Subject: Two small self-driving survey vehicles a year

We fit out inspection equipment for reservoir and harbour operators. Our next customer checks a dam face, intake screens and the lake bed. We need a hovering autonomous underwater vehicle, with no tether, and expect to take two a year. Each site wants its instruments in slightly different places, so we must be able to move or add outside equipment without touching anything watertight.

It works to 30 m in fresh water, sometimes in a harbour, and is rinsed afterwards. A mission lasts 2.5 hours. It should make about 1 m/s ahead, hold its place, and slide sideways along a wall while facing it. It must see ahead, down and to both sides. At the surface it reports its position by radio and must be findable at dusk.

Two people launch it from a jetty. Keep it under 40 kg and within 1,050 mm long, 600 mm wide and 750 mm high, everything included. Any one hand-hold must bear the whole vehicle. It stands unaided on a flat deck. Batteries are changed on the jetty without opening the electronics, and the electronics must come out without disturbing the outside instruments. Someone alongside must be able to cut the thrust by hand, after which it floats up.

We supply these instruments:
- imaging sonar: 1.9 kg, head 100 x 76 mm, round body 100 mm, 193 mm long without its plug; its downward look is set between dives, from 20 to 60 degrees
- velocity log: 1.3 kg, 158 mm long, head 114 mm, four M5 threads on a 44 mm square
- acoustic modem with an M16 x 1.5 stem, and a 36 mm hydrophone

We aim at EUR 30,000 a vehicle without our instruments, any tooling included. We understand you are a general prototype and small-series shop: machining, sheet metal, welding, plastics printing and forming, finishing and electronics, with outside foundries, moulders and extruders.

The designer's answer:

## What 30 m and 2.5 hours ask for

- **Pressure:** 1,000 × 9.81 × 30 = 0.294 MPa. On a 210 mm hull that is 10 kN on each end.
- **Drag at 1 m/s:** I take 0.12 m² of frontal area and a coefficient of 1, so 0.5 × 1,000 × 0.12 × 1² = 60 N.
- **Energy:** I budget a mission mean of 300 W, so 300 × 2.5 = 750 Wh. A steady 1 m/s takes more: about 4 × 390 × (60 / 173)^1.5 = 319 W for the thrusters and 85 W for the electronics.
- **Lifting:** 35 kg weighs 343 N. I use 370 N on any one handle.

## Where the air and the batteries go

| Choice | Alternative | Why it loses |
|---|---|---|
| Clear hull above two battery tubes | One hull for everything | A battery change opens the electronics. With the 5.2 kg of packs on the hull's axis, the centre of mass rises 5.2 × 213 / 35 = 32 mm, which costs stability |
| Acrylic hull | Aluminium hull | The side and downward cameras each need a sealed window |
| Six rails on the hull's end flanges | Box frame round the vehicle, 0.9 × 0.55 × 0.45 m | 7.6 m of the same section weighs 3.6 kg against 1.2 kg for the rails. The extra 2.4 kg uses up the mass margin |
| Six thrusters | Eight | 8 × 24 A + 9 A = 201 A, or 50.3 A a pack on 50 A fuses. Six need 38 A a pack |
| Corner thrusters at 30° to the keel | 45° | Thrust ahead falls from 173 to 141 N, and most of a mission is run ahead |

The hull tube is 210 mm outside and 198 mm inside. I estimate buckling at 0.9 MPa, three times the working pressure. The tube bears the end load; the rails only tie the flanges and carry equipment.

Each battery tube holds two 14.8 V, 16 Ah packs in line. Four packs give 4 × 14.8 × 16 = 947 Wh, against the 750 Wh needed.

## Moving in five directions

Four level thrusters at the corners give ahead, sideways and turn. Two at the sides, canted 45°, give up, down and roll. Pitch is left to the low batteries.

| Motion | Needed | Available |
|---|---|---|
| Ahead | 60 N at 1 m/s | 4 × 50 × cos 30° = 173 N |
| Sideways | hold against a light current | 4 × 40 × sin 30° = 80 N, as two run in reverse, where a T200 gives about 40 N |
| Up | little; it floats | 2 × 50 × cos 45° = 71 N with free jets; less here, as they strike the battery tubes |

One bought thruster, with a left- or right-hand propeller, serves all six places. Its motor drives the propeller directly: 0.5 N m at 3,500 rpm, with 0.6 N m at peak. The plastic sleeve bearings run in water, so there is no shaft seal to leak.

A corner thruster sits 65 mm below its rail's mid-line. Full thrust twists the bracket on the rail with 43 × 0.065 = 2.8 N m, or about 140 N sideways on each of two screws 20 mm apart. It also pries the tab off the rail with 50 × 0.073 = 3.7 N m.

## Rails that let each site differ

The rails are 20 × 20 mm slotted section. Brackets clamp to M5 nuts in the slots, so whatever hangs on the rails moves without a new hole. Spare nuts must go in before a rail is fitted. Pulling a side handle puts 185 N on the rail at each of its two feet. Over the 384 mm between rail screws the largest moment is 23 N m, and 23,100 / 725 mm³ = 32 MPa. The hand pulls 60 mm above the rail's mid-line, which also tips it on its flats: 370 × 69 / 9 = 2.8 kN on the two M5 end screws together. At the 784 N test pull these become 68 MPa and 6.0 kN.

Each of a side handle's two wedges then loads its three rail screws with about 392 × 69 / (3 × 9) = 1.0 kN each, or 21 MPa under the head. PETG yields at about 45 MPa and creeps well below that; 6061-T6 yields at about 240 MPa. The handle seats and wedges are therefore aluminium, with tapped threads for the handle screws. The six weigh 0.2 kg more than solid prints would, which two fewer trim discs make up for.

## Keeping water out

Each flange has two radial O-rings in the tube and a face ring under the dome. The radial gland is (200 − 194.4) / 2 = 2.8 mm deep for 3.5 mm cord, about a fifth of squeeze. Battery caps follow the same rule with 2.5 mm cord. Every hull lead enters through a metal flange, never through acrylic, where a threaded hole could start cracks. The bow flange has one capped eight-pole connector to spare, wired to its own socket on the network switch. All other ports are taken, so without it an added network instrument would mean opening the hull.

## Aiming the sonar

The sonar sits in a split cradle ahead of the starboard battery tube. A fork grips it with a pivot screw and a slot screw on each side. Sonar and cradle turn about the pivot with about 2.5 × 9.81 × 0.036 = 0.9 N m, which the two slot screws, 22 mm out, hold with 0.9 / (2 × 0.022 × 0.2) = 102 N each at a friction coefficient of 0.2. Hand-tightening gives that, if the PETG's creep leaves it; a motor would add only cost and another seal. The slot's ends set 20° and 60°.

## Made twice a year

There are 21 printed designs. Moulds at even EUR 3,000 each would come to EUR 63,000, more than the price of a year's two vehicles. The price aim therefore decides for printing, stock tube and section, and bought thrusters.

| Pieces | Material | Process | What it asks of the shape |
|---|---|---|---|
| Hull tube, mast tube | acrylic | sawn; hull ends bored | stock diameters |
| Domes | acrylic | formed hot, rim machined | one tool serves both |
| Flanges, rings, sleeves, caps, mast foot | aluminium 6061-T6 | turned, milled or drilled, anodised | round bodies |
| Handle seats and wedges | aluminium 6061-T6 | milled, anodised | steps open to the cutter |
| Mast head | acrylic | turned, polished | plain profile |
| Battery tubes | aluminium 6061-T6 | sawn, anodised | 4 × 1/8 inch stock |
| Rails | aluminium 6063-T6 | sawn, drilled | standard slots |
| Tube saddles and straps | acetal | milled from plate | 12 mm flat outlines |
| Decks, bulkheads | aluminium 5052-H32 | laser-cut; decks bent | 2.28 and 3.04 mm sheet |
| Brackets, cradle, modem seat, guards, sleds | PETG | filament printing | a flat face to print on |
| Control board | FR4 | etched and soldered | four corner holes |

Bought besides: computers, gyro, cameras, speed controllers, contactor, wet connectors, handles and fasteners.

## Power, leads and the stop key

At full thrust the vehicle draws 6 × 24 + 9 = 153 A, about 77 A a battery tube. A 13 mm cable runs from each stern cap up to the hull. Its bend of about 42 mm sets the vehicle's aft end.

A magnet in a pull-out key closes a reed switch through the hull wall. The switch is in series with the thruster contactor's coil, so pulling the key stops all six thrusters. The computers have their own feed and stay on.

## Building it and opening it

1. Join flanges and hull tube; fit connectors and mast, then the rails.
2. Build and wire the tray on the bench, slide it in from the bow, plug in its leads and clamp the domes on.
3. Hang the velocity log and trim weights, then the legs and loaded battery housings.
4. Add thrusters, handles, bridge, hydrophone and sonar; tie the cables and trim in a tank.

For service both domes come off, the plugs are pulled and four screws free the tray, which slides out at the bow. Packs leave aft on the stern cap.

## Check against the brief

| Target | Verdict |
|---|---|
| 1,050 mm long | Met: about 940 mm, from the sonar at 20° to the cable loops |
| 600 mm wide | Met: about 540 mm over the side thrusters |
| 750 mm high | Met: 651 mm to the GPS antenna |
| 40 kg | To be weighed: 35 kg budget; about 38 kg estimated with all cables and solid prints, and 39 kg when trimmed for sea water. Two people launch it by the side handles, at most 20 kg each, once these have passed their pull |
| 30 m | To be tested; calculated factor of three on the hull tube |
| 2.5 hours | To be tested; 947 Wh against 750 Wh. At a steady 1 m/s it lasts only 947 / 404 = 2.3 hours, so before release the buyer must say how much of a mission runs at that speed |
| 1 m/s, hovering, sideways | To be tested |
| Views ahead, down and to both sides | Fitted: four cameras; fields of view to be tested, as the sonar's lead crosses below the bow camera's axis |
| Position by radio, findable at dusk | Fitted: GPS antenna, radio aerial and lamp on the mast; range to be tested |
| Sonar 20 to 60° down | Met; grip to be tested |
| Whole vehicle on one hand-hold | To be tested, at 2 × 392 = 784 N, since a snatched lift can double the load: the full 40 kg allowed weighs 392 N, more than the 370 N used above. Before release, and before anyone lifts the vehicle by them, the handles on their aluminium seats and wedges must have borne this pull |
| Stands on a flat deck | Met, on four saddles: 2.5 kg of sonar and cradle, about 220 mm ahead of the front pair, can't tip some 35 kg centred about 182 mm behind it |
| Outside equipment moved or added without touching anything watertight | Missed in part: the velocity log and self-contained additions move on the rails, and an added network instrument plugs into the spare connector, but the sonar and hydrophone share the battery caps' screws and the modem screws into the hull. Before release all three need mounts on the rails, the modem's with a sealed plug-in lead, all within the last kilogram and with trim lead taken off until the vehicle floats as before. Still to be worked out are how to carry the sonar, whose pivot lies 167 mm ahead of the rails' ends, without blocking the cameras, and where the hydrophone and modem hear clear of the hull |
| Battery and electronics access | Batteries met: the packs leave aft. Electronics missed in part: the sonar's lead hangs across the tray's way, and before release needs a route below the dome, clear of the bow camera's view too |
| Hand stop, then floats up | To be tested; estimated 0.5 kg light in fresh water |
| EUR 30,000 | Not costed; printing, stock sections and bought thrusters serve it, but the sum, with the dome tool, is due before release |

These three rail mounts are not in the model yet: it still has the sonar and hydrophone on the battery caps' screws and the modem screwed into the hull.

Trade-offs I accept:
- The log's guard is only 2 mm off the deck, so the vehicle needs flat ground.
- Sea water takes about eleven more trim discs, added by hand.
- If one battery tube drops out, thrust must be halved.
- Thruster connectors are rated 25 A against a 24 A peak. This one stays open: the 30 A fuses don't protect them, so they must be rated higher or the current limited.
- Stainless screws sit in aluminium with barrier paste and no anode, so rinsing matters.
- The sonar's slack lead passes ahead of the bow dome and is held aside for service, but only until it is re-routed.

design.py (build123d, millimetres) builds the pieces and their assembly, and ends with product, the parts list, where each made piece names the folder of its shop programs. Its other words: bodies: what moves as one, the first standing still; joins: how the copies of a body hold; joints: a tree, each at 0 in the pose drawn; holds_by: the pair that keeps a setting, or hand, or load; stops: copies that meet at the end of a range; cables: drawn only; order: each copy with the way it comes from, and how far; show: about six seconds of the product at work; yearly: how many are made in a year; spec: the ratings, loads, sizes and flows of such a product; drives: what moves each axis; balances: it walks, flies, swims or balances. Part 1 of 4:

FILE: design.py
"""A hovering autonomous underwater vehicle. A clear hull stands on two battery tubes; six fixed thrusters drive it.
x runs aft, y to starboard. Angles round the hull count from its top toward starboard."""

from collections import defaultdict
from functools import cache
from math import cos, radians, sin, tan

from build123d import *


BOW, STERN, PORT, STARBOARD = -1, 1, -1, 1
ENDS, SIDES = (BOW, STERN), (PORT, STARBOARD)

# Fasteners
PITCH = {3: 0.5, 4: 0.7, 5: 0.8, 6: 1, 10: 1.5, 16: 1.5, 20: 1.5, 22: 1.5}
CLEAR = {3: 3.4, 4: 4.5, 5: 5.5}
CAP_HEAD = {3: (5.5, 2.5), 4: (7, 3), 5: (8.5, 4)}  # ISO 4762: across, key
BUTTON_HEAD = {3: (5.7, 1.65, 2), 5: (9.5, 2.75, 3)}  # ISO 7380: across, high, key
LOCK_NUT = {4: (7, 3.2, 5), 5: (8, 4.7, 6.2)}  # ISO 10511: across flats, hexagon, overall
INSERT_L, INSERT_HOLE = 9.5, 6.4  # M5 heat-set insert, 7.1 over its knurl
CLINCH_D, CLINCH_M4_D = 4.2, 5.4
PIN_PRESS = 0.02
HEAD_ROOM = {3: 6.5, 4: 8.5, 5: 10.5}
BREAK = 0.5

# Hull
HULL_Z = 280
HULL_D, HULL_BORE = 210, 198  # buckles at 0.9 MPa, three times the pressure at 30 m
HULL_LAND, HULL_LAND_L = 200, 36  # the ends are bored true for the O-rings
SHOULDER_X = 182
HULL_L = 2 * SHOULDER_X  # the tube, not the rails, bears the 10 kN on the ends
FLANGE_D, FLANGE_L = 236, 48
FLANGE_BORE, SPIGOT_BORE, BORE_STEP, SPIGOT_MOUTH = 190, 186, 6, 2  # the tray passes through the bow flange
SPIGOT_D, SPIGOT_L = HULL_LAND - 0.25, 35
LEAD_IN = (1.5, 4)  # 20 degrees, radial and axial, on the spigots and in the tube's mouths
HULL_RING, HULL_CORD, HULL_GROOVE_D, HULL_GROOVE_W, HULL_GROOVES = 190, 3.5, 194.4, 4.8, (-27, -15)  # 2.3% stretch, 19% squeeze
FACE_RING, CORD = 198, 2.5
FACE_GROOVE_W, FACE_GROOVE_DEPTH = 3.5, 2
SEAT_R = 117  # flats for rails and penetrators
RAIL_ANGLES, KEEL_ANGLES = (-150, -90, -30, 30, 90, 150), (0, 180)
SPARE_ANGLE = -60  # the bow flange's spare connector, between two rails
RAIL_SCREW_X, PORT_X, KEEL_PORT_X = 192, 215, 203
PORT_D, KEEL_PORT_D = 10, 16  # M10 x 1.5 penetrators, M16 x 1.5 bulkhead fittings
POWER_D, POWER_X = 20, 216  # M20 x 1.5 battery connectors
PORT_RING, PORT_RECESS = (16, 2), (21.4, 1.6)
RAIL_TAP, DOME_TAP, SLED_TAP = 13, 10, 9
DOME_R, DOME_WALL, DOME_RIM_D, DOME_ROOT = 95, 5, 210, 1.5
RING_T, RING_BORE, RING_GAP = 10, 194, 0.2
DOME_SCREW_R, DOME_SCREWS = 110, 8
TRAY_X, LIP_BORE, LIP_T, DRAIN = 168, 154, 5, (8, 88.5)  # the tray stops on a lip in the stern flange; the drain's diameter and radius
TRAY_SCREW_R, TRAY_SCREW_ANGLES, TRAY_PIN = 83, (-120, -60, 60, 120), (4, 12)
TRAY_PIN_HOLE = 4.2

# Rails: 20 x 20 T-slot profile, slot 6
RAIL, RAIL_L, RAIL_CORE = 20, 402, 4.2
RAIL_SLOT = [(3.1, 10), (3.1, 8.2), (5.5, 8.2), (5.5, 6.5), (2.9, 3.9)]
RAIL_SEAT = (9.525, RAIL / 2 - RAIL_SLOT[-1][1])  # the screw bears on the core, not on the lips
RAIL_R, SLOT_NUT_DEPTH = SEAT_R + RAIL, 5.3
GRIP = 7  # what every bracket has under its screw heads
TOP_RAIL, SIDE_RAIL, LOW_RAIL = 30, 90, 150

# Battery housings
TUBE_Y, TUBE_Z = 132, 67
TUBE_D, TUBE_WALL = 101.6, 3.175  # 4 x 1/8 inch
CLAMP_X, CLAMP_T = 182, 12
SLEEVE_D, SLEEVE_L = 127, 64
SLEEVE_SOCKET, SEAL_BORE, GLUE_GAP = 38, 95, 0.5
SLEEVE_X = CLAMP_X + CLAMP_T / 2
CAP_X, TUBE_L = SLEEVE_X + SLEEVE_L, 2 * (SLEEVE_X + SLEEVE_SOCKET)
CAP_T, CAP_SCREW_R, CAP_SCREWS = 6, 55, 6
CAP_SPIGOT_D, CAP_SPIGOT_L, CAP_POCKET = SEAL_BORE - 0.15, 20, (70, 14)
CAP_RING, CAP_GROOVE_D, CAP_GROOVE_W, CAP_GROOVES, CAP_TAP = 88, 91, 3.4, (-14, -7), 13  # 3.4% stretch, 19% squeeze
CAP_LEAD_IN = (1, 3)
CAP_POWER, CAP_VENTS = (0, -14), [(-16, 18), (16, 18)]  # power connector; vent plug and relief valve
SLED_SCREWS = [(-20, 35), (20, 35)]
PACK, PACK_GAP = (185, 60, 54), 6
PACK_PLAY, PACK_STOP, LEAD_BAY = (3, 2), 8, 12
JUNCTION, JUNCTION_TOP, PACK_PLUGS = (10, 32, 57), 39, (8, 34)
BALLAST, BALLAST_X = (75, 12, 24), 247  # one bar, outboard on the port sled, levels the vehicle against its sonar
SLED_WALL, SLED_SIDE, SLED_END, SLED_D, SLED_L = 3, 26, 5, 94, 398
SLED_FLOOR = -PACK[2] / 2 - SLED_WALL
SLED_WINDOW, SLED_VENTS = 22, (12, 26, 8)  # for the connector's tails, and for gas: diameter, y, z
LEAK_PROBE, PROBE_X, PROBE_GAP, PROBE_PEG = (16, 8, 3), (24, 378), 1.5, 5  # a probe at each end, just off the tube's bottom

# Tube clamps and legs
CLAMP_R, CLAMP_EAR, CLAMP_SCREW, CLAMP_GAP, EAR_T = 62, 67, 59, 1.6, 14
CLAMP_LEAN = 180 - LOW_RAIL
FOOT_Y, FOOT_R, FOOT_HOLE, CLAMP_FILLET = 52, 9, 6, 4
LEG_L, LEG_BOLT, LEG_SLOT = 36, (12, 37), 24
LEG_SIDE = [(16, 0), (32, 22), (32, 40), (24, 47)]
LEG_TAIL, LEG_SCREWS, LEG_PLAY = (42, 24), (0, 32), 0.5
LUG_W, LUG_TOP = 42, 26

# Thrusters: Blue Robotics T200 pattern, with four M3 on a 19 mm square
FOOT_HEIGHT, FOOT_AT, FOOT_HOLES, PAD_T = 50.5, 27.5, 19, 7
DUCT_R, DUCT_BORE_R, DUCT_L, HUB_R, PROPELLER_R = 50, 39, 45, 20, 38
NOSE_TIP, NOSE_BASE, TAIL_TIP, LEAD_AT, HUB_FRONT, BLADE_AT = -46, -21, 67, -17, -4, 12.5
SHAFT_D, BEARING_TUBE = 5, (-8, 19.5)
ARM_SCREW_AT, NOSE_SCREW_R, HUB_SCREW_R = 7, 15, 9
CORNER_X, CORNER_SCREWS, CORNER_PAD, VECTOR = 160, 20, (-19, -65, 15), 30
CORNER_TAB, CORNER_WIDE, CORNER_WAIST, CORNER_TIP = (44, 15, -11, 10), 58, -32, (40, -90)
CORNER_RIB = (3, 20, -4, 27)  # wide at its tip and at the waist; where it starts; how high it ends
SIDE_X, SIDE_SCREWS, SIDE_PAD, CANT = -10, 52, (0, -31, 40), 45
SIDE_BASE, SIDE_W, SIDE_POCKET, SIDE_EYE = (82, 34), 38, (22, 16, 12), (7, -2, 42)
SIDE_ARM = [(-14, 0), (-42, 29), (-8, 63), (20, 56), (10, 35), (10, 0)]

# Handles, bridge and stop key
HANDLE_CENTRES, HANDLE_FOOT, HANDLE_HEIGHT, HANDLE_GRIP, HANDLE_SEAT, HANDLE_TAP = 140, (36, 26), 60, 12, 12, 9
TOP_HANDLE_Z, SEAT_SCREWS = 412, 46
WEDGE_PAD, WEDGE_LEAN, WEDGE_W, WEDGE_TOE = (0, 23, 10), 50, 36, (-12, 11)
WEDGE_SCREWS, WEDGE_HOOK = 18, (22, -18)
BRIDGE_X, BRIDGE_L, BRIDGE_SCREWS = 125, 60, 36
BRIDGE_TIP, BRIDGE_CROWN, BRIDGE_BELLY, BRIDGE_NOTCH = (84, 125), 150, 120, 9
KEY_AT, KEY, KEY_IN, KEY_PLAY = (28, 112), (69, 19, 8), 49, 0.8
MAGNET, KEEPER = (15, 6), (6, 12)
REED_OFFSET = 13  # the reed lies this far ahead of the magnet, where the field runs along it

# Modem and mast
MODEM_D, MODEM_L, MODEM_SEAT, MODEM_NECK = 56, 58, (60, 18), 28
STEM_L = 18
MAST_D, MAST_BORE, MAST_FOOT_L, MAST_TUBE_L = 38, 32, 19, 188
MAST_SPIGOT, MAST_WAY, MAST_STEM_L, MAST_COLLAR = 32, 9, 22, 1.5
MAST_FLATS, POTTING = (32, 3, 17), (16, 28)  # across, from, to; the epoxy plug
COAX, BEACON_LEAD = 2.5, 1.6
MAST_HEAD_D, MAST_HEAD_NECK, MAST_HEAD_L, MAST_SOCKET = 50, 42, 31, 10
PUCK_D, PUCK_L = 60, 26
CORE_D, CORE_L, BEACON_D, BEACON_L, BEACON_HOLES = 31, 142, 25, 46, (10, 4, 3.5)
WHIP_D, WHIP_L, WHIP_AT = 10, 92, 8
STRIP, STRIP_FEED = (1.6, 22, 80), (2, -7)  # the Wi-Fi aerial, on the core's spine

# Sonar, on the starboard tube; its sizes count from the pivot
PIVOT_X, PIVOT_Z, TILT, TILT_LIMITS = -368, 143, 33, (20, 60)
SONAR_D, SONAR_AXIS, SONAR_HEAD, SONAR_CORNER = 100, 12, (100, 76), 12
SONAR_FACE, SONAR_NECK, SONAR_BACK, SONAR_PLUG = -133, -40, 60, 108
SONAR_SCREW = (48, -20)  # its purge screw: x, and angle from the top
CRADLE_FRONT, CRADLE_BACK, CRADLE_WALL, CRADLE_W = -72, 17, 6, 122
CRADLE_SPLIT, CRADLE_GAP, CRADLE_EAR = 4, 1.6, (36, 142, 48)
CRADLE_PLAY = (0.5, 0.1)  # across the head, and where the strap bears
CRADLE_BOLTS, CRADLE_BOLT_Y, CRADLE_BOLT_SEAT = (-64, -44), 64, 14
LOCK_R, LOCK_ANGLE = 22, 131
PLATE_D, PLATE_T = 130, 8
CHEEK_R, CHEEK_T, CHEEK_ROOT, CHEEK_KNEE, CHEEK_ROUND = 33, 11, (3, 23), 82, 2
CHEEK_EDGE = [(41, 0), (41, PLATE_T), (102, 90), (43, 110), (41, 88), (-20, 27), (-30, 0)]
ARM_SLOT = (32, 12, 40)
CHEEK_WINDOW = [(61, 58), (48, 75), (-1, 32), (31, 25)]

# Nose plate and hydrophone, on the port tube
LOBE_AT, LOBE_R, LOBE_WAIST, LOBE_T = (79, 8), 24, 54, 14
NOSE_HOLES = [(0, 57), (-24, 34), (48, 26), (0, -57)]
FIN, FIN_Y, FIN_BOLTS = (8, 34, 38), 11, (17, 31)
PHONE_D, PHONE_L, PHONE_AT, PHONE_BAND = 36, 78, (5, 70), 4
PHONE_TANGS, PHONE_SLIT, PINCH_Z = 18, 2, 44

# Velocity log and trim weight, under the hull
LOG_X, LOG_TOP, LOG_D, LOG_HEAD_D, LOG_L = 112, 167, 96, 114, 158
LOG_CONE = (14, 20)  # its head: radius of the flat, rise to the rim
LOG_SCREWS, HANGER_SCREWS, HANGER_L, HANGER_T = 44, 122, 138, 7
GUARD_R, GUARD_FLARE, GUARD_Z, GUARD_GAP = (58.5, 65), (63, 68), (2, 14, 30), 1.5  # the flare clears the four beams
GUARD_W, GUARD_RIB, GUARD_SCREWS = 40, 8, 22
TRIM_X, TRIM_BOX, TRIM_SCREWS, TRIM_WEIGHT = -30, (40, 34, 46), 54, (30, 20, 36)
DISC, STUD_X, STUD_L, DISCS = (40, 7), (-92, 50), 50, {PORT: (0, 1), STARBOARD: (0, 0)}  # 0.5 kg light in fresh water; sea water takes eleven discs more, and a stud holds five

# Cables tied to the rails: rail, which of its flanks, the cable's diameter, and where the ties stand
TIED = {"gps": (TOP_RAIL, 1, 4, (50, -50, -130)), "log": (LOW_RAIL, 1, 6, (-40, -115)),
        PORT: (-SIDE_RAIL, 1, 6, (125,)), STARBOARD: (SIDE_RAIL, -1, 6, (125,))}
TIE_W, TIE_T = 3.6, 1
TIE_HEAD, TIE_TAIL = (6, 5, 5), 20

# Electronics tray; heights count from the hull's axis
BULKHEAD_T, BULKHEAD_D, BULKHEAD_BORE, BULKHEAD_LUG = 3.04, 178, 152, 16
GLIDE, GLIDE_PLAY = (16, 5.5), 0.2  # four nylon glides on each bulkhead centre it in its flange, and keep the metal off the acrylic
TAB_END = TRAY_X - BULKHEAD_T
DECK_T, DECK_BEND, DECK_L, DECK_LIP = 2.28, 2.5, 314, (302, 12)
TAB_W, TAB_DROP, TAB_HOLE = 24, 24, 16
DECKS = {"Upper deck": (4, 180, 64, -1), "Lower deck": (-52, 140, 24, 1)}  # top, width, y of the tabs, which way its long edges are folded
DECK_SLOTS = {"Upper deck": [(-12, 0, 92, 14), (46, -42, 12, 30), (46, 36, 12, 30), (-76, 42, 22, 28), (-76, -42, 22, 28)], "Lower deck": []}  # x, y, length, width
CAMERA_WAY, GROMMET = (-82, 30), (6, 9.5, 14, 1.5)  # bore, hole, across, lip
BOARD, BOARD_AT, BOARD_HOLES, STANDOFF_L = (76, 100, 1.6), (116, -34), (66, 90), 10
BOARD_PLUGS = {**{f"thruster {n + 1}": (-31, -30 + 12 * n) for n in range(6)}, "usb": (-10, -19),
               **{name: (31, -30 + 12 * n) for n, name in enumerate(("supply", "coil", "beacon", "leak", "depth", "reed"))},
               "monitor": (-12, 43), "leak port": (6, 43), "leak starboard": (18, 43)}
BOOM_X, BOOM_W, BOOM_T, BOOM_SCREWS = (-272, -132), 46, 6, [(x, y) for x in (-150, -138) for y in (-16, 16)]
POST_AT, POST, POST_SCREWS = (120, KEY_AT[0]), (10, 14, 74), 20
CAMERA, CAMERA_HOLES, BOW_CAMERA_X, DOWN_CAMERA_X = (38, 20, 14), 24, -248, -71
SIDE_CAMERA = (80, 115, 55)  # x, angle and radius of its back: it looks out between the side rail and the low rail, and between two thrusters
HOLDER_Y, HOLDER_SCREWS, HOLDER_T = (54, 81), 48, 4
CONTROLLER, CONTROLLER_SCREWS = (50, 24, 10), [(-16, 0), (8, 0)]
CONTROLLER_X, CONTROLLERS = 131, [(BOW, -44), (BOW, 44), (STERN, -42), (STERN, 42), (STERN, -14), (STERN, 14)]  # at the tray's ends, sockets outward
PHASE_PLUG, BATTERY_PLUG, PLUG_WALL, BATTERY_PLUG_Y = (20, 9, 18, 8), (28, 14, 26, 12), 1.2, 17  # wide, high, long, and how far it enters
SOCKET, UNIT_TAP, UNIT_PIN, UNIT_PINS = (9, 7, 4), 7, (3, 8), [(-20, -14), (20, 14)]
STUD, STUD_Z, STUD_Y, SPACER = (9, 5), 16, 26, 5  # the terminals of combiner and contactor
# Bought units on the tray: what carries it, under it or not, place, size, screws, sockets on top
UNITS = {
    "Network switch": ("Upper deck", False, (-124, -54), (64, 56, 20), [(-22, 0), (22, 0)], [*((x, y) for y in (18, 4) for x in (-24, -12, 0, 12, 24)), (0, -8)]),
    "Modem electronics": ("Upper deck", False, (-124, 54), (64, 56, 26), [(-22, 0), (22, 0)], [(x, -16) for x in (-22, -8, 8, 22)]),
    "Attitude unit": ("Upper deck", False, (-100, 0), (57, 42, 23), [(-20, 0), (20, 0)], [(18, 0)]),
    "Computer": ("Upper deck", False, (-10, -47), (100, 72, 20), [(x, y) for x in (-45, 45) for y in (-31, 31)], [(-42 + 10.5 * n, 28) for n in range(9)]),
    "Graphics computer": ("Upper deck", False, (-10, 48), (100, 80, 20), [(x, y) for x in (-45, 45) for y in (-29, 29)], [(-36, -32), (-20, -32)]),
    "Radio modem": ("Upper deck", False, (128, 68), (57, 30, 13), [(-16, 0), (16, 0)], [(-18, 0), (18, 0)]),
    "Wi-Fi unit": ("Upper deck", False, (132, 44), (46, 14, 9), [(-16, 0), (16, 0)], [(-16, 0), (16, 0)]),
    "Contactor": ("Upper deck", True, (64, 0), (40, 36, 30), [(-8, 0), (8, 0)], []),
    "Combiner": ("Upper deck", True, (131, 0), (50, 70, 25), [(-16, 0), (12, 0)], []),
    "GPS receiver": ("Camera boom", False, (-192, 0), (36, 22, 10), [(-12, 0), (12, 0)], [(-10, 0), (10, 0)]),
    "Gyro": ("Lower deck", False, (-124, 0), (60, 60, 36), [(0, -22), (0, 22)], [(22, -22)]),
    "Converter": ("Lower deck", False, (-46, 0), (44, 56, 16), [(0, -20), (0, 20)], [(-8, 0), (2, 0), (12, 0), (16, 12), (16, -12), (-8, 20), (2, 20)]),
    "Bus block": ("Lower deck", False, (0, 0), (36, 116, 18), [(0, -50), (0, 50)], []),
}
FAN_AT, FAN, FAN_WAY = (82, 35), (30, 8, 24), 24  # across, thick, screw centres; draws air up from the speed controllers
SINK_X, SINK, SINK_FAN = 4, (64, 36, 24), (40, 10, 32)

UP, DOWN = (Align.CENTER, Align.CENTER, Align.MIN), (Align.CENTER, Align.CENTER, Align.MAX)
OVER, ON_WASHER = Rot(180, 0, 0), Pos(0, 0, 1)
THROUGH = 400


# ---------------------------------------------------------------- frames

def frame(origin, z, x):
    return Location(Plane(origin, x_dir=x, z_dir=z))


def radial(angle, x, r):
    """At radius r from the x axis, looking outward."""
    return Rot(-angle, 0, 0) * Pos(x, 0, r)


def polar(r, angle):
    return r * cos(radians(angle)), r * sin(radians(angle))


HULL = Pos(0, 0, HULL_Z)


def on_rail(angle, x):
    """On a rail's outer face, y toward the top of the hull."""
    return HULL * radial(angle, x, RAIL_R) * Rot(0, 0, 180 * (angle > 0))


def on_flange(end):
    return frame((end * SHOULDER_X, 0, HULL_Z), (end, 0, 0), (0, 0, 1))


def on_tube(end, side, x):
    """On a battery tube's axis, looking out of that end, y up."""
    return frame((end * x, side * TUBE_Y, TUBE_Z), (end, 0, 0), (0, end, 0))


def station(angle, x):
    """On a flat of the flange, in the flange's own frame."""
    return Rot(0, 0, angle) * Pos(SEAT_R, 0, x - SHOULDER_X) * Rot(0, 90, 0)


def corner_pad(hand):
    return Pos(hand * CORNER_PAD[0], *CORNER_PAD[1:]) * Rot(0, -hand * VECTOR, 0)


def ring_of(r, count, start=0):
    return [polar(r, start + 360 * n / count) for n in range(count)]


def square_of(a, b):
    return [(x * a / 2, y * b / 2) for x in (-1, 1) for y in (-1, 1)]


def mirrored(half):
    return [*half, *[(-a, b) for a, b in reversed(half)]]


DOME_HOLES = ring_of(DOME_SCREW_R, DOME_SCREWS, 180 / DOME_SCREWS)
LIP_HOLES = [polar(TRAY_SCREW_R, a) for a in TRAY_SCREW_ANGLES]
TRAY_HOLES = [(y, z) for z, y in LIP_HOLES]
GLIDE_HOLES = ring_of((SPIGOT_BORE - GLIDE[0]) / 2 - GLIDE_PLAY, 4, 45)
CAP_HOLES = ring_of(CAP_SCREW_R, CAP_SCREWS)
THRUSTER_HOLES = square_of(FOOT_HOLES, FOOT_HOLES)
TAB_HOLES = [(side * y, top - TAB_HOLE) for top, _, y, _ in DECKS.values() for side in SIDES]
SIDE_PAD_AT = Pos(SIDE_PAD) * Rot(CANT, 0, 0) * Rot(0, 0, -90)
WEDGE_PAD_AT = Pos(WEDGE_PAD) * Rot(-WEDGE_LEAN, 0, 0)
WEDGE_SCREW_AT = [*(Pos(side * WEDGE_SCREWS / 2, 0) for side in SIDES), Pos(0, RAIL / 2, -RAIL / 2) * Rot(-90, 0, 0)]  # two in the rail's outer slot, one in its top slot
SEAT_PAD_AT = on_rail(-TOP_RAIL, 0).inverse() * Pos(0, -HANDLE_CENTRES / 2, TOP_HANDLE_Z)
SPLIT = Rot(0, 0, -CLAMP_LEAN)  # a tube clamp parts square to its leg
LUG_AT = Pos(TUBE_Y, HULL_Z - TUBE_Z) * SPLIT * Pos(0, -RAIL_R)
CLAMP_SCREW_AT = [SPLIT * Pos(side * CLAMP_SCREW, 0, CLAMP_T / 2) * Rot(-90, 0, 0) for side in SIDES]
HANGER_PADS = [radial(side * LOW_RAIL, 0, SEAT_R + RAIL / 2) * Rot(-side * 90, 0, 0) * Pos(0, 0, RAIL / 2) for side in SIDES]
SIDE_CAMERA_AT = radial(-SIDE_CAMERA[1], 0, SIDE_CAMERA[2])
ON_PAD = frame((-FOOT_AT, 0, FOOT_HEIGHT), (1, 0, 0), (0, 0, -1))  # a thruster on its pad, blowing along the pad's x


# ---------------------------------------------------------------- features

def turned(points, mode=Mode.ADD):
    """Revolves a section of (radius, z) about z."""
    with BuildSketch(Plane.XZ) as section:
        Polygon(*points, align=None)
    revolve(section.sketch, Axis.Z, mode=mode)


def prism(plane, points, length, mode=Mode.ADD, r=0):
    """Extrudes an outline evenly to both sides of its plane."""
    with BuildSketch(plane) as outline:
        Polygon(*points, align=None)
        if r:
            fillet(outline.vertices(), r)
    extrude(outline.sketch, length / 2, both=True, mode=mode)


def slab(plane, length, width, height, r, mode=Mode.ADD):
    with BuildSketch(plane) as outline:
        RectangleRounded(length, width, r)
    extrude(outline.sketch, height, mode=mode)


def hexagon(z, across, height, mode=Mode.ADD):
    with BuildSketch(Plane.XY.offset(z)) as outline:
        RegularPolygon(across / 2, 6, major_radius=False)
    extrude(outline.sketch, height, mode=mode)


def sink(d, depth):
    Cylinder(d / 2, depth, align=DOWN, mode=Mode.SUBTRACT)


def tapped(d, depth):
    """A blind thread, with its core hole three pitches deeper."""
    sink(d, depth)
    sink(d - PITCH[d], depth + 3 * PITCH[d])


def screw_seat(d, grip, room=40):
    """A clearance hole under a head that bears here, and room above for the head and its key."""
    sink(CLEAR[d], grip + 1)
    Cylinder(HEAD_ROOM[d] / 2, room, align=UP, mode=Mode.SUBTRACT)


def insert_hole(depth=INSERT_L + 1.5):
    sink(INSERT_HOLE, depth)
    Cone(INSERT_HOLE / 2, INSERT_HOLE / 2 + BREAK, BREAK, align=DOWN, mode=Mode.SUBTRACT)


def grooves(r, bottom_d, width, starts):
    return [p for z in starts for p in ((r, z), (bottom_d / 2, z), (bottom_d / 2, z + width), (r, z + width))]


# ---------------------------------------------------------------- hull

FLANGE_SPIGOT = [(SPIGOT_D / 2 - LEAD_IN[0], -SPIGOT_L), (SPIGOT_D / 2, LEAD_IN[1] - SPIGOT_L)]
FLANGE_SHOULDER = [(SPIGOT_D / 2, 0), (FLANGE_D / 2 - BREAK, 0), (FLANGE_D / 2, BREAK)]
FLANGE_INSIDE = [(FLANGE_BORE / 2 + BREAK, FLANGE_L), (FLANGE_BORE / 2, FLANGE_L - BREAK), (FLANGE_BORE / 2, BORE_STEP),
                 (SPIGOT_BORE / 2, BORE_STEP - (FLANGE_BORE - SPIGOT_BORE) / 2)]
SPIGOT_INSIDE = [(SPIGOT_BORE / 2 + SPIGOT_MOUTH, -SPIGOT_L), (SPIGOT_BORE / 2, 2 * SPIGOT_MOUTH - SPIGOT_L)]
LIP_Z = TRAY_X - SHOULDER_X
LIP_BACK = [(SPIGOT_BORE / 2, LIP_Z + LIP_T), (LIP_BORE / 2 + BREAK, LIP_Z + LIP_T), (LIP_BORE / 2, LIP_Z + LIP_T - BREAK)]
LIP_FRONT = [(SPIGOT_BORE / 2, LIP_Z), (LIP_BORE / 2 + BREAK, LIP_Z), (LIP_BORE / 2, LIP_Z + BREAK)]
POWER_ANGLES = (-LOW_RAIL, LOW_RAIL)


@cache
def make_hull_tube():
    with BuildPart() as tube:
        end = [(HULL_D / 2, HULL_L / 2), (HULL_LAND / 2 + LEAD_IN[0], HULL_L / 2), (HULL_LAND / 2, HULL_L / 2 - LEAD_IN[1]),
               (HULL_LAND / 2, HULL_L / 2 - HULL_LAND_L), (HULL_BORE / 2, HULL_L / 2 - HULL_LAND_L)]
        turned([*end, *[(r, -z) for r, z in reversed(end)]])
    return tube.part


def hull_flange(lip, port_angles):
    with BuildPart() as flange:
        turned([*FLANGE_SPIGOT, *grooves(SPIGOT_D / 2, HULL_GROOVE_D, HULL_GROOVE_W, HULL_GROOVES), *FLANGE_SHOULDER,
                (FLANGE_D / 2, FLANGE_L - BREAK), (FLANGE_D / 2 - BREAK, FLANGE_L), *FLANGE_INSIDE, *lip, *reversed(SPIGOT_INSIDE)])
        with BuildSketch(Plane.XY.offset(FLANGE_L)):
            Circle((FACE_RING + CORD + FACE_GROOVE_W) / 2)
            Circle((FACE_RING + CORD - FACE_GROOVE_W) / 2, mode=Mode.SUBTRACT)
        extrude(amount=-FACE_GROOVE_DEPTH, mode=Mode.SUBTRACT)
        with Locations([station(a, SHOULDER_X + FLANGE_L / 2) for a in {*RAIL_ANGLES, *KEEL_ANGLES, *port_angles}]):
            Box(FLANGE_L + 2, 2 * RAIL, RAIL, align=UP, mode=Mode.SUBTRACT)
        with Locations([station(a, RAIL_SCREW_X) for a in RAIL_ANGLES]):
            tapped(5, RAIL_TAP)
        with Locations([station(a, PORT_X) for a in port_angles]):
            sink(PORT_D, SEAT_R - SPIGOT_BORE / 2)
        with Locations([station(a, KEEL_PORT_X) for a in KEEL_ANGLES]):
            sink(KEEL_PORT_D, SEAT_R - SPIGOT_BORE / 2)
            sink(*PORT_RECESS)
        with Locations([Pos(x, y, FLANGE_L) for x, y in DOME_HOLES]):
            tapped(4, DOME_TAP)
    return flange.part


@cache
def make_hull_flange():
    return hull_flange([], (*RAIL_ANGLES, SPARE_ANGLE))


@cache
def make_stern_flange():
    """Like the bow's, with a lip for the tray and two large ports for the batteries."""
    with BuildPart() as flange:
        add(hull_flange([*LIP_BACK, *reversed(LIP_FRONT)], [a for a in RAIL_ANGLES if a not in POWER_ANGLES]))
        with Locations([station(a, POWER_X) for a in POWER_ANGLES]):
            sink(POWER_D, SEAT_R - SPIGOT_BORE / 2)
        with Locations([(x, y, LIP_Z + LIP_T) for x, y in LIP_HOLES]):
            sink(CLEAR[4], LIP_T)
        with Locations((TRAY_SCREW_R, 0, LIP_Z + LIP_T)):
            sink(TRAY_PIN[0] - PIN_PRESS, LIP_T)
        with Locations((-DRAIN[1], 0, LIP_Z + LIP_T)):
            sink(DRAIN[0], LIP_T)
    return flange.part


def dome_body(r, rim, rim_d, root, base):
    """A half ball on a flat rim, blended at its root."""
    with BuildPart() as body:
        with BuildSketch(Plane.XZ) as section:
            Circle(r)
            Rectangle(r, r, align=Align.MIN, mode=Mode.INTERSECT)
            with Locations((0, rim)):
                Rectangle(rim_d / 2, rim - base, align=(Align.MIN, Align.MAX))
            fillet(section.vertices().filter_by(lambda v: abs(v.Y - rim) < 0.01 and 1 < v.X < r + 1), root)
        revolve(axis=Axis.Z)
    return body.part


def dome_inside():
    return dome_body(DOME_R - DOME_WALL, 0, DOME_RIM_D + 20, DOME_ROOT + DOME_WALL, -10)


@cache
def make_dome():
    with BuildPart() as dome:
        add(dome_body(DOME_R, DOME_WALL, DOME_RIM_D, DOME_ROOT, -1))
        add(dome_inside(), mode=Mode.SUBTRACT)
    return dome.part


RING_INSIDE = [(DOME_RIM_D / 2 + 2 * BREAK, RING_GAP), (DOME_RIM_D / 2 + BREAK, RING_GAP + BREAK), (DOME_RIM_D / 2 + BREAK, DOME_WALL),
               (RING_BORE / 2 + BREAK, DOME_WALL), (RING_BORE / 2, DOME_WALL + BREAK)]


@cache
def make_dome_ring():
    with BuildPart() as ring:
        turned([*RING_INSIDE, (RING_BORE / 2, RING_T - BREAK), (RING_BORE / 2 + BREAK, RING_T), (FLANGE_D / 2 - 1, RING_T),
                (FLANGE_D / 2, RING_T - 1), (FLANGE_D / 2, RING_GAP + BREAK), (FLANGE_D / 2 - BREAK, RING_GAP)])
        with Locations([Pos(x, y, RING_T) for x, y in DOME_HOLES]):
            sink(CLEAR[4], RING_T)
    return ring.part


def rail_outline():
    side = [(RAIL / 2 - 1, RAIL / 2), *mirrored(RAIL_SLOT), (1 - RAIL / 2, RAIL / 2)]
    return [p for turn in (lambda a, b: (a, b), lambda a, b: (-b, a), lambda a, b: (-a, -b), lambda a, b: (b, -a)) for p in (turn(*q) for q in side)]


@cache
def make_rail():
    with BuildPart() as rail:
        with BuildSketch(Plane.YZ):
            Polygon(*rail_outline(), align=None)
            Circle(RAIL_CORE / 2, mode=Mode.SUBTRACT)
        extrude(amount=RAIL_L / 2, both=True)
        with Locations([Pos(end * RAIL_SCREW_X, 0, RAIL / 2) for end in ENDS]):
            sink(CLEAR[5], RAIL)
            sink(*RAIL_SEAT)
    return rail.part


# ---------------------------------------------------------------- battery housings

SLEEVE_SEAL = [(SEAL_BORE / 2 + CAP_LEAD_IN[0], SLEEVE_L), (SEAL_BORE / 2, SLEEVE_L - CAP_LEAD_IN[1])]
SLEEVE_MOUTH = [((TUBE_D + GLUE_GAP) / 2 + BREAK, 0), ((TUBE_D + GLUE_GAP) / 2, BREAK), ((TUBE_D + GLUE_GAP) / 2, SLEEVE_SOCKET), (SEAL_BORE / 2, SLEEVE_SOCKET)]
CAP_SPIGOT = [(CAP_SPIGOT_D / 2 - CAP_LEAD_IN[0], -CAP_SPIGOT_L), (CAP_SPIGOT_D / 2, CAP_LEAD_IN[1] - CAP_SPIGOT_L)]
CAP_SHOULDER = [(CAP_SPIGOT_D / 2, 0), (SLEEVE_D / 2 - BREAK, 0), (SLEEVE_D / 2, BREAK)]
CAP_FLOOR = CAP_POCKET[1] - CAP_SPIGOT_L


@cache
def make_battery_tube():
    with BuildPart() as tube:
        with BuildSketch():
            Circle(TUBE_D / 2)
            Circle(TUBE_D / 2 - TUBE_WALL, mode=Mode.SUBTRACT)
        extrude(amount=TUBE_L / 2, both=True)
    return tube.part


@cache
def make_tube_sleeve():
    r = SLEEVE_D / 2
    with BuildPart() as sleeve:
        turned([*SLEEVE_MOUTH, *reversed(SLEEVE_SEAL), (r - BREAK, SLEEVE_L), (r, SLEEVE_L - BREAK), (r, 1), (r - 1, 0)])
        with Locations([Pos(x, y, SLEEVE_L) for x, y in CAP_HOLES]):
            tapped(5, CAP_TAP)
    return sleeve.part


@cache
def make_bow_cap():
    with BuildPart() as cap:
        turned([(0, -CAP_SPIGOT_L), *CAP_SPIGOT, *grooves(CAP_SPIGOT_D / 2, CAP_GROOVE_D, CAP_GROOVE_W, CAP_GROOVES), *CAP_SHOULDER,
                (SLEEVE_D / 2, CAP_T - BREAK), (SLEEVE_D / 2 - BREAK, CAP_T), (0, CAP_T)])
        with Locations((0, 0, CAP_FLOOR)):
            sink(*CAP_POCKET)
        with Locations([Pos(x, y, CAP_T) for x, y in CAP_HOLES]):
            sink(CLEAR[5], CAP_T)
    return cap.part


@cache
def make_stern_cap():
    with BuildPart() as cap:
        add(make_bow_cap())
        with Locations((*CAP_POWER, CAP_T)):
            sink(POWER_D, CAP_T - CAP_FLOOR)
        with Locations([Pos(x, y, CAP_T) for x, y in CAP_VENTS]):
            sink(PORT_D, CAP_T - CAP_FLOOR)
        with Locations([Pos(x, y, -CAP_SPIGOT_L) * OVER for x, y in SLED_SCREWS]):
            tapped(4, SLED_TAP)
    return cap.part


PACK_X = [SLED_END + LEAD_BAY + PACK[0] / 2 + n * (PACK[0] + PACK_GAP) for n in range(2)]
SLED_W = PACK[1] + 2 * SLED_WALL


@cache
def make_battery_sled():
    """A channel for two packs, with ledges for ballast. Its end wall screws to the stern cap, and its ribs slide in the tube."""
    ledge, stop = BALLAST[0] + 1, PACK_GAP - PACK_PLAY[0]
    with BuildPart() as sled:
        for x, length, high in ((0, SLED_END, SLED_D), (BALLAST_X - ledge / 2, ledge, -SLED_FLOOR - BALLAST[2] / 2), (BALLAST_X + ledge / 2, 3, SLED_SIDE), (sum(PACK_X) / 2 - 4, 8, SLED_SIDE), (SLED_L - 8, 8, SLED_SIDE)):
            with BuildSketch(Plane.YZ.offset(x)):
                Circle(SLED_D / 2)
                with Locations((0, SLED_FLOOR)):
                    Rectangle(SLED_D, high, align=(Align.CENTER, Align.MIN), mode=Mode.INTERSECT)
            extrude(amount=length)
        with Locations((SLED_L / 2, 0, SLED_FLOOR)):
            Box(SLED_L, SLED_W, SLED_SIDE, align=UP)
        with Locations((SLED_END + SLED_L / 2, 0, -PACK[2] / 2)):
            Box(SLED_L, PACK[1] + PACK_PLAY[1], SLED_D, align=UP, mode=Mode.SUBTRACT)
        with Locations([(PACK_X[0] + (n - 0.5) * (PACK[0] + PACK_GAP), 0, -PACK[2] / 2) for n in range(3)]):
            Box(stop, SLED_W, PACK_STOP, align=UP)
        with Locations(Pos(SLED_END, 0, CAP_POWER[1]) * Rot(0, 90, 0)):
            sink(SLED_WINDOW, SLED_END)
        with Locations([Pos(SLED_END, side * SLED_VENTS[1], SLED_VENTS[2]) * Rot(0, 90, 0) for side in SIDES]):
            sink(SLED_VENTS[0], SLED_END)
        with Locations([(x, 0, SLED_FLOOR + SLED_WALL) for x in PROBE_X]):
            sink(PROBE_PEG + 0.3, SLED_WALL)
        with Locations([Pos(SLED_END, y, z) * Rot(0, 90, 0) for y, z in SLED_SCREWS]):
            sink(CLEAR[4], SLED_END)
    return sled.part


PROBE_FOOT_L = SEAL_BORE / 2 + SLED_FLOOR - PROBE_GAP - LEAK_PROBE[2]


@cache
def make_probe_foot():
    """Pegs into the sled's floor, and holds a leak probe down at the tube's bottom."""
    with BuildPart() as foot:
        slab(Plane.XY, *LEAK_PROBE[:2], -PROBE_FOOT_L, 1)
        Cylinder(PROBE_PEG / 2, SLED_WALL - BREAK, align=UP)
        chamfer(foot.edges().group_by(Axis.Z)[-1], BREAK)
    return foot.part


def clamp_half(upper):
    """The outline of one half of a tube clamp, x toward the keel."""
    foot_z = FOOT_R - TUBE_Z
    with BuildSketch() as half:
        Circle(CLAMP_R)
        with Locations(SPLIT):
            Rectangle(2 * CLAMP_EAR, 2 * EAR_T + CLAMP_GAP)
        if upper:
            with Locations(LUG_AT * Pos(0, -LUG_TOP)):
                Rectangle(LUG_W, LUG_W, align=(Align.CENTER, Align.MAX))
        else:
            outer, inner = ((SPLIT * Pos(side * CLAMP_EAR, y)).position for side, y in ((-1, -EAR_T - CLAMP_GAP / 2), (1, -CLAMP_GAP / 2)))
            for side, ear in ((-1, outer), (1, inner)):
                Polygon(*[(0, 0), (ear.X, ear.Y), (side * (FOOT_Y + FOOT_R), foot_z), (side * (FOOT_Y - FOOT_R), foot_z), (side * (FOOT_Y - FOOT_R), 0.5 * foot_z)][::-side], align=None)
            with Locations([(side * FOOT_Y, foot_z) for side in SIDES]):
                Circle(FOOT_R)
        fillet(half.vertices().filter_by(lambda v: abs(Vector(v).length - CLAMP_R) < 0.01), CLAMP_FILLET)
        Circle(TUBE_D / 2, mode=Mode.SUBTRACT)
        with Locations(SPLIT * Rot(0, 0, 0 if upper else 180) * Pos(0, CLAMP_GAP / 2)):
            Rectangle(THROUGH, THROUGH, align=(Align.CENTER, Align.MIN), mode=Mode.INTERSECT)
    return half.sketch


FOOT_HOLES_AT = [(side * FOOT_Y, FOOT_R - TUBE_Z + 2) for side in SIDES]
LUG_HOLES = [tuple((LUG_AT * Pos(side * LEG_BOLT[0], -LEG_BOLT[1])).position)[:2] for side in SIDES]
CLAMP_TAP = 17


@cache
def make_tube_saddle():
    with BuildPart() as saddle:
        extrude(clamp_half(False), CLAMP_T)
        with Locations([Pos(x, y, CLAMP_T) for x, y in FOOT_HOLES_AT]):
            sink(FOOT_HOLE, CLAMP_T)
        with Locations([at * Pos(0, 0, -CLAMP_GAP / 2) for at in CLAMP_SCREW_AT]):
            tapped(5, CLAMP_TAP)
    return saddle.part


@cache
def make_tube_strap():
    with BuildPart() as strap:
        extrude(clamp_half(True), CLAMP_T)
        with Locations([Pos(x, y, CLAMP_T) for x, y in LUG_HOLES]):
            sink(CLEAR[5], CLAMP_T)
        with Locations([at * Pos(0, 0, EAR_T + CLAMP_GAP / 2) for at in CLAMP_SCREW_AT]):
            screw_seat(5, EAR_T)
    return strap.part


@cache
def make_leg():
    with BuildPart() as leg:
        prism(Plane.YZ, mirrored(LEG_SIDE), LEG_L)
        fillet(leg.edges().filter_by(Axis.X).filter_by(lambda e: e.center().Z > 1), 6)
        slab(Plane.XY.shift_origin((LEG_TAIL[0] / 2, 0, 0)), *LEG_TAIL, GRIP, 6)
        with Locations((0, 0, LEG_SLOT)):
            Box(CLAMP_T + LEG_PLAY, THROUGH, THROUGH, align=UP, mode=Mode.SUBTRACT)
        with Locations([Pos(LEG_L / 2, side * LEG_BOLT[0], LEG_BOLT[1]) * Rot(0, 90, 0) for side in SIDES]):
            sink(CLEAR[5], LEG_L)
        with Locations([(x, 0, GRIP) for x in LEG_SCREWS]):
            screw_seat(5, GRIP)
    return leg.part


# ---------------------------------------------------------------- thruster brackets

def corner_bracket():
    """A tab on the side rail that twists into the thruster's pad."""
    wide, top, bottom, thick = CORNER_TAB
    pad = corner_pad(1)
    rise = CORNER_WAIST - CORNER_PAD[1]
    with BuildPart() as bracket:
        with BuildSketch() as tab:
            with Locations((0, bottom)):
                Rectangle(wide, top - bottom, align=(Align.CENTER, Align.MIN))
            fillet(tab.vertices().group_by(Axis.Y)[-1], 6)
        extrude(amount=thick)
        for at, size in ((Pos(0, bottom, thick / 2), (wide, thick)), (pad * Pos(0, rise, -PAD_T), (CORNER_WIDE, 2 * PAD_T))):
            with BuildSketch(Plane(at * Rot(90, 0, 0))):
                Rectangle(*size)
        loft()
        with BuildSketch(Plane(pad)) as plate:
            Polygon(*mirrored([(CORNER_TIP[0] / 2, CORNER_TIP[1] - CORNER_PAD[1]), (CORNER_WIDE / 2, 0), (CORNER_WIDE / 2, rise)]), align=None)
            fillet(plate.vertices().group_by(Axis.Y)[0], 10)
        extrude(amount=-2 * PAD_T)
        tip, root, start, high = CORNER_RIB
        for y, across, low, crest in ((start, tip, GRIP, thick + BREAK), (CORNER_WAIST, root, 2 * GRIP + 3, high)):
            with BuildSketch(Plane.XZ.offset(-y)):
                Polygon(*mirrored([(across / 2, low), (across / 2, (low + crest) / 2), (tip / 3, crest)]), align=None)
        loft(ruled=True)
        with Locations([(side * CORNER_SCREWS / 2, 0, GRIP) for side in SIDES]):
            screw_seat(5, GRIP)
        with Locations([pad * Pos(x, y, -PAD_T) * OVER for x, y in THRUSTER_HOLES]):
            screw_seat(3, PAD_T, PAD_T + 1)
    return bracket.part


@cache
def make_corner_bracket_a():
    return corner_bracket()


@cache
def make_corner_bracket_b():
    with BuildPart() as bracket:
        add(corner_bracket())
        mirror(about=Plane.YZ, mode=Mode.REPLACE)
    return bracket.part


@cache
def make_side_bracket():
    (y0, z0), (y1, z1) = SIDE_ARM[2:4]
    with BuildPart() as bracket:
        prism(Plane.YZ, SIDE_ARM, SIDE_W)
        fillet(bracket.edges().filter_by(lambda e: e.center().Z > 1), 2)
        slab(Plane.XY.shift_origin((0, SIDE_BASE[1] / 2 + SIDE_ARM[0][0], 0)), *SIDE_BASE, GRIP, 4)
        with Locations((0, SIDE_BASE[1] + SIDE_ARM[0][0], 0)):
            Box(SIDE_BASE[0] - 8, 8, 2 * GRIP, align=(Align.CENTER, Align.MAX, Align.MIN))
        slab(Plane((0, (y0 + y1) / 2, (z0 + z1) / 2), (1, 0, 0), (0, z0 - z1, y1 - y0)), *SIDE_POCKET[:2], -SIDE_POCKET[2], 3, Mode.SUBTRACT)
        with Locations([Pos(end * SIDE_W / 2, *SIDE_EYE[1:]) * Rot(0, end * 90, 0) for end in ENDS]):
            sink(SIDE_EYE[0], 4)
        with Locations([(side * SIDE_SCREWS / 2, 0, GRIP) for side in SIDES]):
            sink(CLEAR[5], GRIP)
        with Locations([SIDE_PAD_AT * Pos(x, y, -PAD_T) * OVER for x, y in THRUSTER_HOLES]):
            screw_seat(3, PAD_T, 80)
    return bracket.part


# ---------------------------------------------------------------- deck fittings

def pad_ends(pad, width):
    return [((p := (pad * Pos(0, side * width / 2)).position).Y, p.Z) for side in SIDES]


@cache
def make_handle_seat():
    outer, inner = pad_ends(SEAT_PAD_AT, HANDLE_FOOT[0] + 2)
    with BuildPart() as seat:
        prism(Plane.YZ, [(outer[0], 0), (inner[0], 0), inner, outer], HANDLE_FOOT[1] + 2)
        slab(Plane.XY, SEAT_SCREWS + 18, RAIL, GRIP, 6)
        with Locations([(side * SEAT_SCREWS / 2, 0, GRIP) for side in SIDES]):
            sink(CLEAR[5], GRIP)
        with Locations(SEAT_PAD_AT):
            tapped(5, HANDLE_TAP)
    return seat.part


@cache
def make_handle_wedge():
    """Wraps the side rail's upper corner, is screwed to both faces, and leans its handle outward."""
    outer, inner = pad_ends(WEDGE_PAD_AT, HANDLE_FOOT[1] + 2)
    with BuildPart() as wedge:
        prism(Plane.YZ, [WEDGE_TOE, (WEDGE_TOE[0], 0), (RAIL / 2, 0), (RAIL / 2, WEDGE_HOOK[1]), WEDGE_HOOK, inner, outer], WEDGE_W)
        fillet(wedge.edges().filter_by(Axis.X).filter_by(lambda e: e.center().Z > 1 or e.center().Y > RAIL / 2 + 1), 2)
        with Locations([at * Pos(0, 0, GRIP) for at in WEDGE_SCREW_AT]):
            screw_seat(5, GRIP)
        with Locations(WEDGE_PAD_AT):
            tapped(5, HANDLE_TAP)
    return wedge.part


BRIDGE_SCREW_AT = [radial(side * TOP_RAIL, end * BRIDGE_SCREWS / 2, RAIL_R) for side in SIDES for end in ENDS]
KEY_X = KEY_IN - BRIDGE_L / 2  # where the key's tip stops
MAGNET_X = POST_AT[0] + REED_OFFSET - BRIDGE_X
KEEPER_Z = KEY_AT[1] + KEY[2] / 2


@cache
def make_bridge():
    """Arches over the top rails; the stop key slides into the block under it."""
    outer, inner = pad_ends(radial(-TOP_RAIL, 0, RAIL_R), RAIL + 6)
    tip = (-BRIDGE_TIP[0], BRIDGE_TIP[1])
    with BuildPart() as bridge:
        with BuildSketch(Plane.YZ):
            with BuildLine():
                Polyline(inner, outer, tip)
                ThreePointArc(tip, (0, BRIDGE_CROWN), BRIDGE_TIP)
                Polyline(BRIDGE_TIP, (-outer[0], outer[1]), (-inner[0], inner[1]))
                ThreePointArc((-inner[0], inner[1]), (0, BRIDGE_BELLY), inner)
            make_face()
        extrude(amount=BRIDGE_L / 2, both=True)
        fillet(bridge.edges().filter_by(GeomType.CIRCLE).group_by(Axis.Z)[-1], 5)
        with Locations([(end * BRIDGE_NOTCH, side * BRIDGE_TIP[0], BRIDGE_CROWN) for end in ENDS for side in SIDES]):
            sink(BRIDGE_NOTCH - 1, BRIDGE_CROWN)
        with Locations((0, KEY_AT[0], KEY_AT[1] - KEY[2] / 2 - 3)):
            Box(BRIDGE_L, KEY[1] + 8, 30, align=UP)
        with Locations((KEY_X, KEY_AT[0], KEY_AT[1] - KEY_PLAY / 2 + 0.1)):
            Box(BRIDGE_L, KEY[1] + KEY_PLAY, KEY[2] + KEY_PLAY, align=(Align.MAX, Align.CENTER, Align.CENTER), mode=Mode.SUBTRACT)
        with Locations((MAGNET_X, KEY_AT[0], KEEPER_Z)):
            Cylinder(KEEPER[0] / 2 + 0.2, BRIDGE_CROWN, align=UP, mode=Mode.SUBTRACT)
        with Locations([at * Pos(0, 0, GRIP) for at in BRIDGE_SCREW_AT]):
            screw_seat(5, GRIP)
    return bridge.part


@cache
def make_stop_key():
    """Carries the magnet that keeps the thrusters powered; the eye takes a lanyard."""
    with BuildPart() as key:
        slab(Plane.XY.shift_origin((-KEY[0] / 2, 0, 0)), *KEY, 3)
        with Locations((KEY[1] / 2 - KEY[0], 0, KEY[2])):
            sink(6, KEY[2])
        with Locations((MAGNET_X - KEY_X, 0, KEY[2])):
            sink(MAGNET[0] + 0.4, MAGNET[1])
    return key.part


@cache
def make_modem_seat():
    """Lies on the bow flange's top flat, and laps over its curve so that it can't turn."""
    wide, high = MODEM_SEAT[0], MODEM_SEAT[1] - 0.6  # low, so that the transducer seats on its O-ring first
    with BuildPart() as seat:
        slab(Plane.XY.offset(-3), wide, wide, high + 3, 10)
        chamfer(seat.edges().group_by(Axis.Z)[-1], 1)
        with BuildSketch(Plane.YZ):
            with Locations((0, -SEAT_R)):
                Circle(FLANGE_D / 2 + 0.2)
            Rectangle(THROUGH, THROUGH, align=(Align.CENTER, Align.MAX), mode=Mode.INTERSECT)
        extrude(amount=wide, both=True, mode=Mode.SUBTRACT)
        with BuildSketch(Plane.YZ.offset(KEEL_PORT_X - SHOULDER_X - FLANGE_L + 0.5)):
            with Locations((0, -SEAT_R)):
                Circle(FLANGE_D / 2 + 0.2)
        extrude(amount=-wide, mode=Mode.SUBTRACT)  # over the dome's ring
        with Locations((0, 0, high)):
            sink(MODEM_NECK + 0.5, high)
    return seat.part


MAST_SPIGOT_D = MAST_BORE - GLUE_GAP
MAST_STEM = [(KEEL_PORT_D / 2 - 1, -MAST_STEM_L), (KEEL_PORT_D / 2, 1 - MAST_STEM_L), (KEEL_PORT_D / 2, 0), (MAST_D / 2 - BREAK, 0), (MAST_D / 2, BREAK)]
MAST_TOP = [(MAST_SPIGOT_D / 2 - BREAK, MAST_FOOT_L + MAST_SPIGOT), (MAST_SPIGOT_D / 2, MAST_FOOT_L + MAST_SPIGOT - BREAK), (MAST_SPIGOT_D / 2, MAST_FOOT_L), (MAST_D / 2, MAST_FOOT_L)]
MAST_RELIEF = (14, 3)  # at the thread's end; the collar above it backs the O-ring
HEAD_OUTSIDE = [(MAST_HEAD_NECK / 2 - BREAK, 0), (MAST_HEAD_NECK / 2, BREAK), (MAST_HEAD_NECK / 2, MAST_SOCKET), (MAST_HEAD_D / 2, 2 * MAST_SOCKET), (MAST_HEAD_D / 2, MAST_HEAD_L)]
HEAD_TAP = 14
CORE_Z = MAST_FOOT_L + MAST_SPIGOT
MAST_LEADS = ring_of(MAST_WAY / 2 - 2, 4)


@cache
def make_mast_foot():
    with BuildPart() as foot:
        turned([(MAST_WAY / 2, -MAST_STEM_L), *MAST_STEM[:2], *grooves(KEEL_PORT_D / 2, *MAST_RELIEF, [-MAST_RELIEF[1] - MAST_COLLAR]), *MAST_STEM[2:],
                *reversed(MAST_TOP), (MAST_WAY / 2, CORE_Z)])
        with Locations((0, 0, CORE_Z)):
            sink(*POTTING)
        across, low, high = MAST_FLATS
        with Locations([Rot(0, 0, 90 * side) * Pos(across / 2, 0, low) for side in SIDES]):
            Box(MAST_D, MAST_D, high - low, align=(Align.MIN, Align.CENTER, Align.MIN), mode=Mode.SUBTRACT)
    return foot.part


@cache
def make_mast_potting():
    """Epoxy, cast round the four leads, fills the foot's way and bears on the floor of its cup: a broken mast floods only itself."""
    with BuildPart() as potting:
        Cylinder(POTTING[0] / 2, POTTING[1], align=DOWN)
        Cylinder(MAST_WAY / 2, CORE_Z + MAST_STEM_L, align=DOWN)
        for at, d in zip(MAST_LEADS, (COAX, BEACON_LEAD, BEACON_LEAD, COAX)):
            with Locations(at):
                sink(d, CORE_Z + MAST_STEM_L)
    return potting.part


@cache
def make_mast_tube():
    with BuildPart() as tube:
        with BuildSketch():
            Circle(MAST_D / 2)
            Circle(MAST_BORE / 2, mode=Mode.SUBTRACT)
        extrude(amount=MAST_TUBE_L)
    return tube.part

@cache
def make_mast_head():
    with BuildPart() as head:
        turned([(0, MAST_SOCKET), ((MAST_D + GLUE_GAP) / 2, MAST_SOCKET), ((MAST_D + GLUE_GAP) / 2, 0), *HEAD_OUTSIDE, (0, MAST_HEAD_L)])
        with Locations((0, 0, MAST_HEAD_L)):
            tapped(6, HEAD_TAP)
    return head.part


@cache
def make_mast_core():
    """A pierced cage round the beacon, and above it a spine for the two aerials."""
    around, rows, hole = BEACON_HOLES
    cage = BEACON_L + 6
    with BuildPart() as core:
        Cylinder(CORE_D / 2, CORE_L, align=UP)
        with Locations((0, 0, cage)):
            Box(CORE_D, CORE_D + 2, CORE_L, align=(Align.MIN, Align.CENTER, Align.MIN), mode=Mode.SUBTRACT)
        Cylinder(BEACON_D / 2 + 0.15, BEACON_L, align=UP, mode=Mode.SUBTRACT)
        with Locations((WHIP_AT, 0, cage)):
            sink(6.2, 7)
        with Locations((*STRIP_FEED, cage)):
            sink(COAX + 1, 7)
        with Locations([Rot(0, 0, 360 * n / around) * Pos(CORE_D / 2, 0, BEACON_L * (row + 1) / (rows + 1)) * Rot(0, 90, 0) for n in range(around) for row in range(rows)]):
            sink(hole, 4)
    return core.part


# ---------------------------------------------------------------- bow fittings

PIVOT = (PIVOT_Z - TUBE_Z, -PIVOT_X - CAP_X - CAP_T)  # on the sonar arm: up, forward
LOCK_AT = polar(LOCK_R, LOCK_ANGLE)


def arm_cheek():
    """Leans out from the disc, and straightens beside the cradle."""
    inner, outer, far = CRADLE_W / 2, CRADLE_W / 2 + CHEEK_T, PIVOT[1] + CHEEK_R + 1
    with BuildPart() as cheek:
        with BuildSketch(Plane.YZ) as side:
            Polygon(*CHEEK_EDGE, align=None)
            with Locations(PIVOT):
                Circle(CHEEK_R)
            fillet(side.vertices().filter_by(lambda v: v.Y > 1), 8)
            with BuildSketch(mode=Mode.SUBTRACT) as window:
                Polygon(*CHEEK_WINDOW, align=None)
                fillet(window.vertices(), 4)
        extrude(amount=outer + 1)
        with BuildSketch(Plane.XZ) as plan:
            Polygon((CHEEK_ROOT[1], 0), (CHEEK_ROOT[1], PLATE_T + 5), (outer, CHEEK_KNEE), (outer, far), (inner, far), (inner, CHEEK_KNEE + 4), (CHEEK_ROOT[0], 0), align=None)
            fillet(plan.vertices().filter_by(lambda v: 1 < v.Y < far), 10)
        extrude(amount=THROUGH, both=True, mode=Mode.INTERSECT)
        flank_edges = [e for f in cheek.faces() if abs(f.normal_at().X) > 0.5 for e in f.edges()]
        fillet([e for e in flank_edges if flank_edges.count(e) == 1 and e.center().Z > 0.1], CHEEK_ROUND)
        with Locations((*CAP_HOLES[1], PLATE_T)):
            Cylinder(HEAD_ROOM[5] / 2, CHEEK_KNEE, align=UP, mode=Mode.SUBTRACT)  # lets a cap screw in
        chamfer(cheek.edges().filter_by(lambda e: abs(Vector((e @ 0.5).X, (e @ 0.5).Y).sub(CAP_HOLES[1]).length - HEAD_ROOM[5] / 2) < 0.01), 0.8)
    return cheek.part


@cache
def make_sonar_arm():
    """A disc on the bow cap's screws, and a fork whose cheeks are squeezed against the cradle."""
    outer = CRADLE_W / 2 + CHEEK_T
    with BuildPart() as arm:
        add(arm_cheek())
        mirror(about=Plane.YZ)
        turned([(0, 0), (PLATE_D / 2, 0), (PLATE_D / 2, PLATE_T - 1.5), (PLATE_D / 2 - 1.5, PLATE_T), (0, PLATE_T)])
        with BuildSketch(Plane.YZ):
            with Locations(PIVOT):
                Circle(CLEAR[5] / 2)
                SlotArc(Edge.make_circle(LOCK_R, Plane.XY, *(LOCK_ANGLE + limit - 90 for limit in TILT_LIMITS)), 5.3)
        extrude(amount=outer, both=True, mode=Mode.SUBTRACT)
        for hand in SIDES:
            slab(Plane.XY.shift_origin((hand * ARM_SLOT[0], 0, 0)), *ARM_SLOT[1:], PLATE_T, 4, Mode.SUBTRACT)
        with Locations([Pos(x, y, PLATE_T) for x, y in CAP_HOLES]):
            sink(CLEAR[5], PLATE_T)
    return arm.part


def sonar_section(x, grow=0, play=(0, 0)):
    with BuildSketch(Plane.YZ.offset(x)) as section:
        with Locations((0, SONAR_AXIS)):
            RectangleRounded(SONAR_HEAD[0] + 2 * grow + play[0], SONAR_HEAD[1] + 2 * grow + play[1], SONAR_CORNER + grow)
    return section.sketch


CRADLE_BOLT_AT = [Pos(x, side * CRADLE_BOLT_Y, CRADLE_BOLT_SEAT) for x in CRADLE_BOLTS for side in SIDES]


def cradle_band():
    """The band round the sonar's head, with an ear on each side."""
    length = SONAR_NECK - CRADLE_FRONT
    with BuildPart() as band:
        extrude(sonar_section(CRADLE_FRONT, CRADLE_WALL), length)
        slab(Plane.YZ.offset(CRADLE_FRONT).shift_origin((CRADLE_FRONT, 0, CRADLE_SPLIT)), *CRADLE_EAR[1:], CRADLE_EAR[0], 2)
        extrude(sonar_section(CRADLE_FRONT, play=CRADLE_PLAY), length, mode=Mode.SUBTRACT)
        extrude(sonar_section(SONAR_NECK, 1), length, mode=Mode.SUBTRACT)
        with Locations(CRADLE_BOLT_AT):
            screw_seat(4, CRADLE_EAR[2])
    return band.part
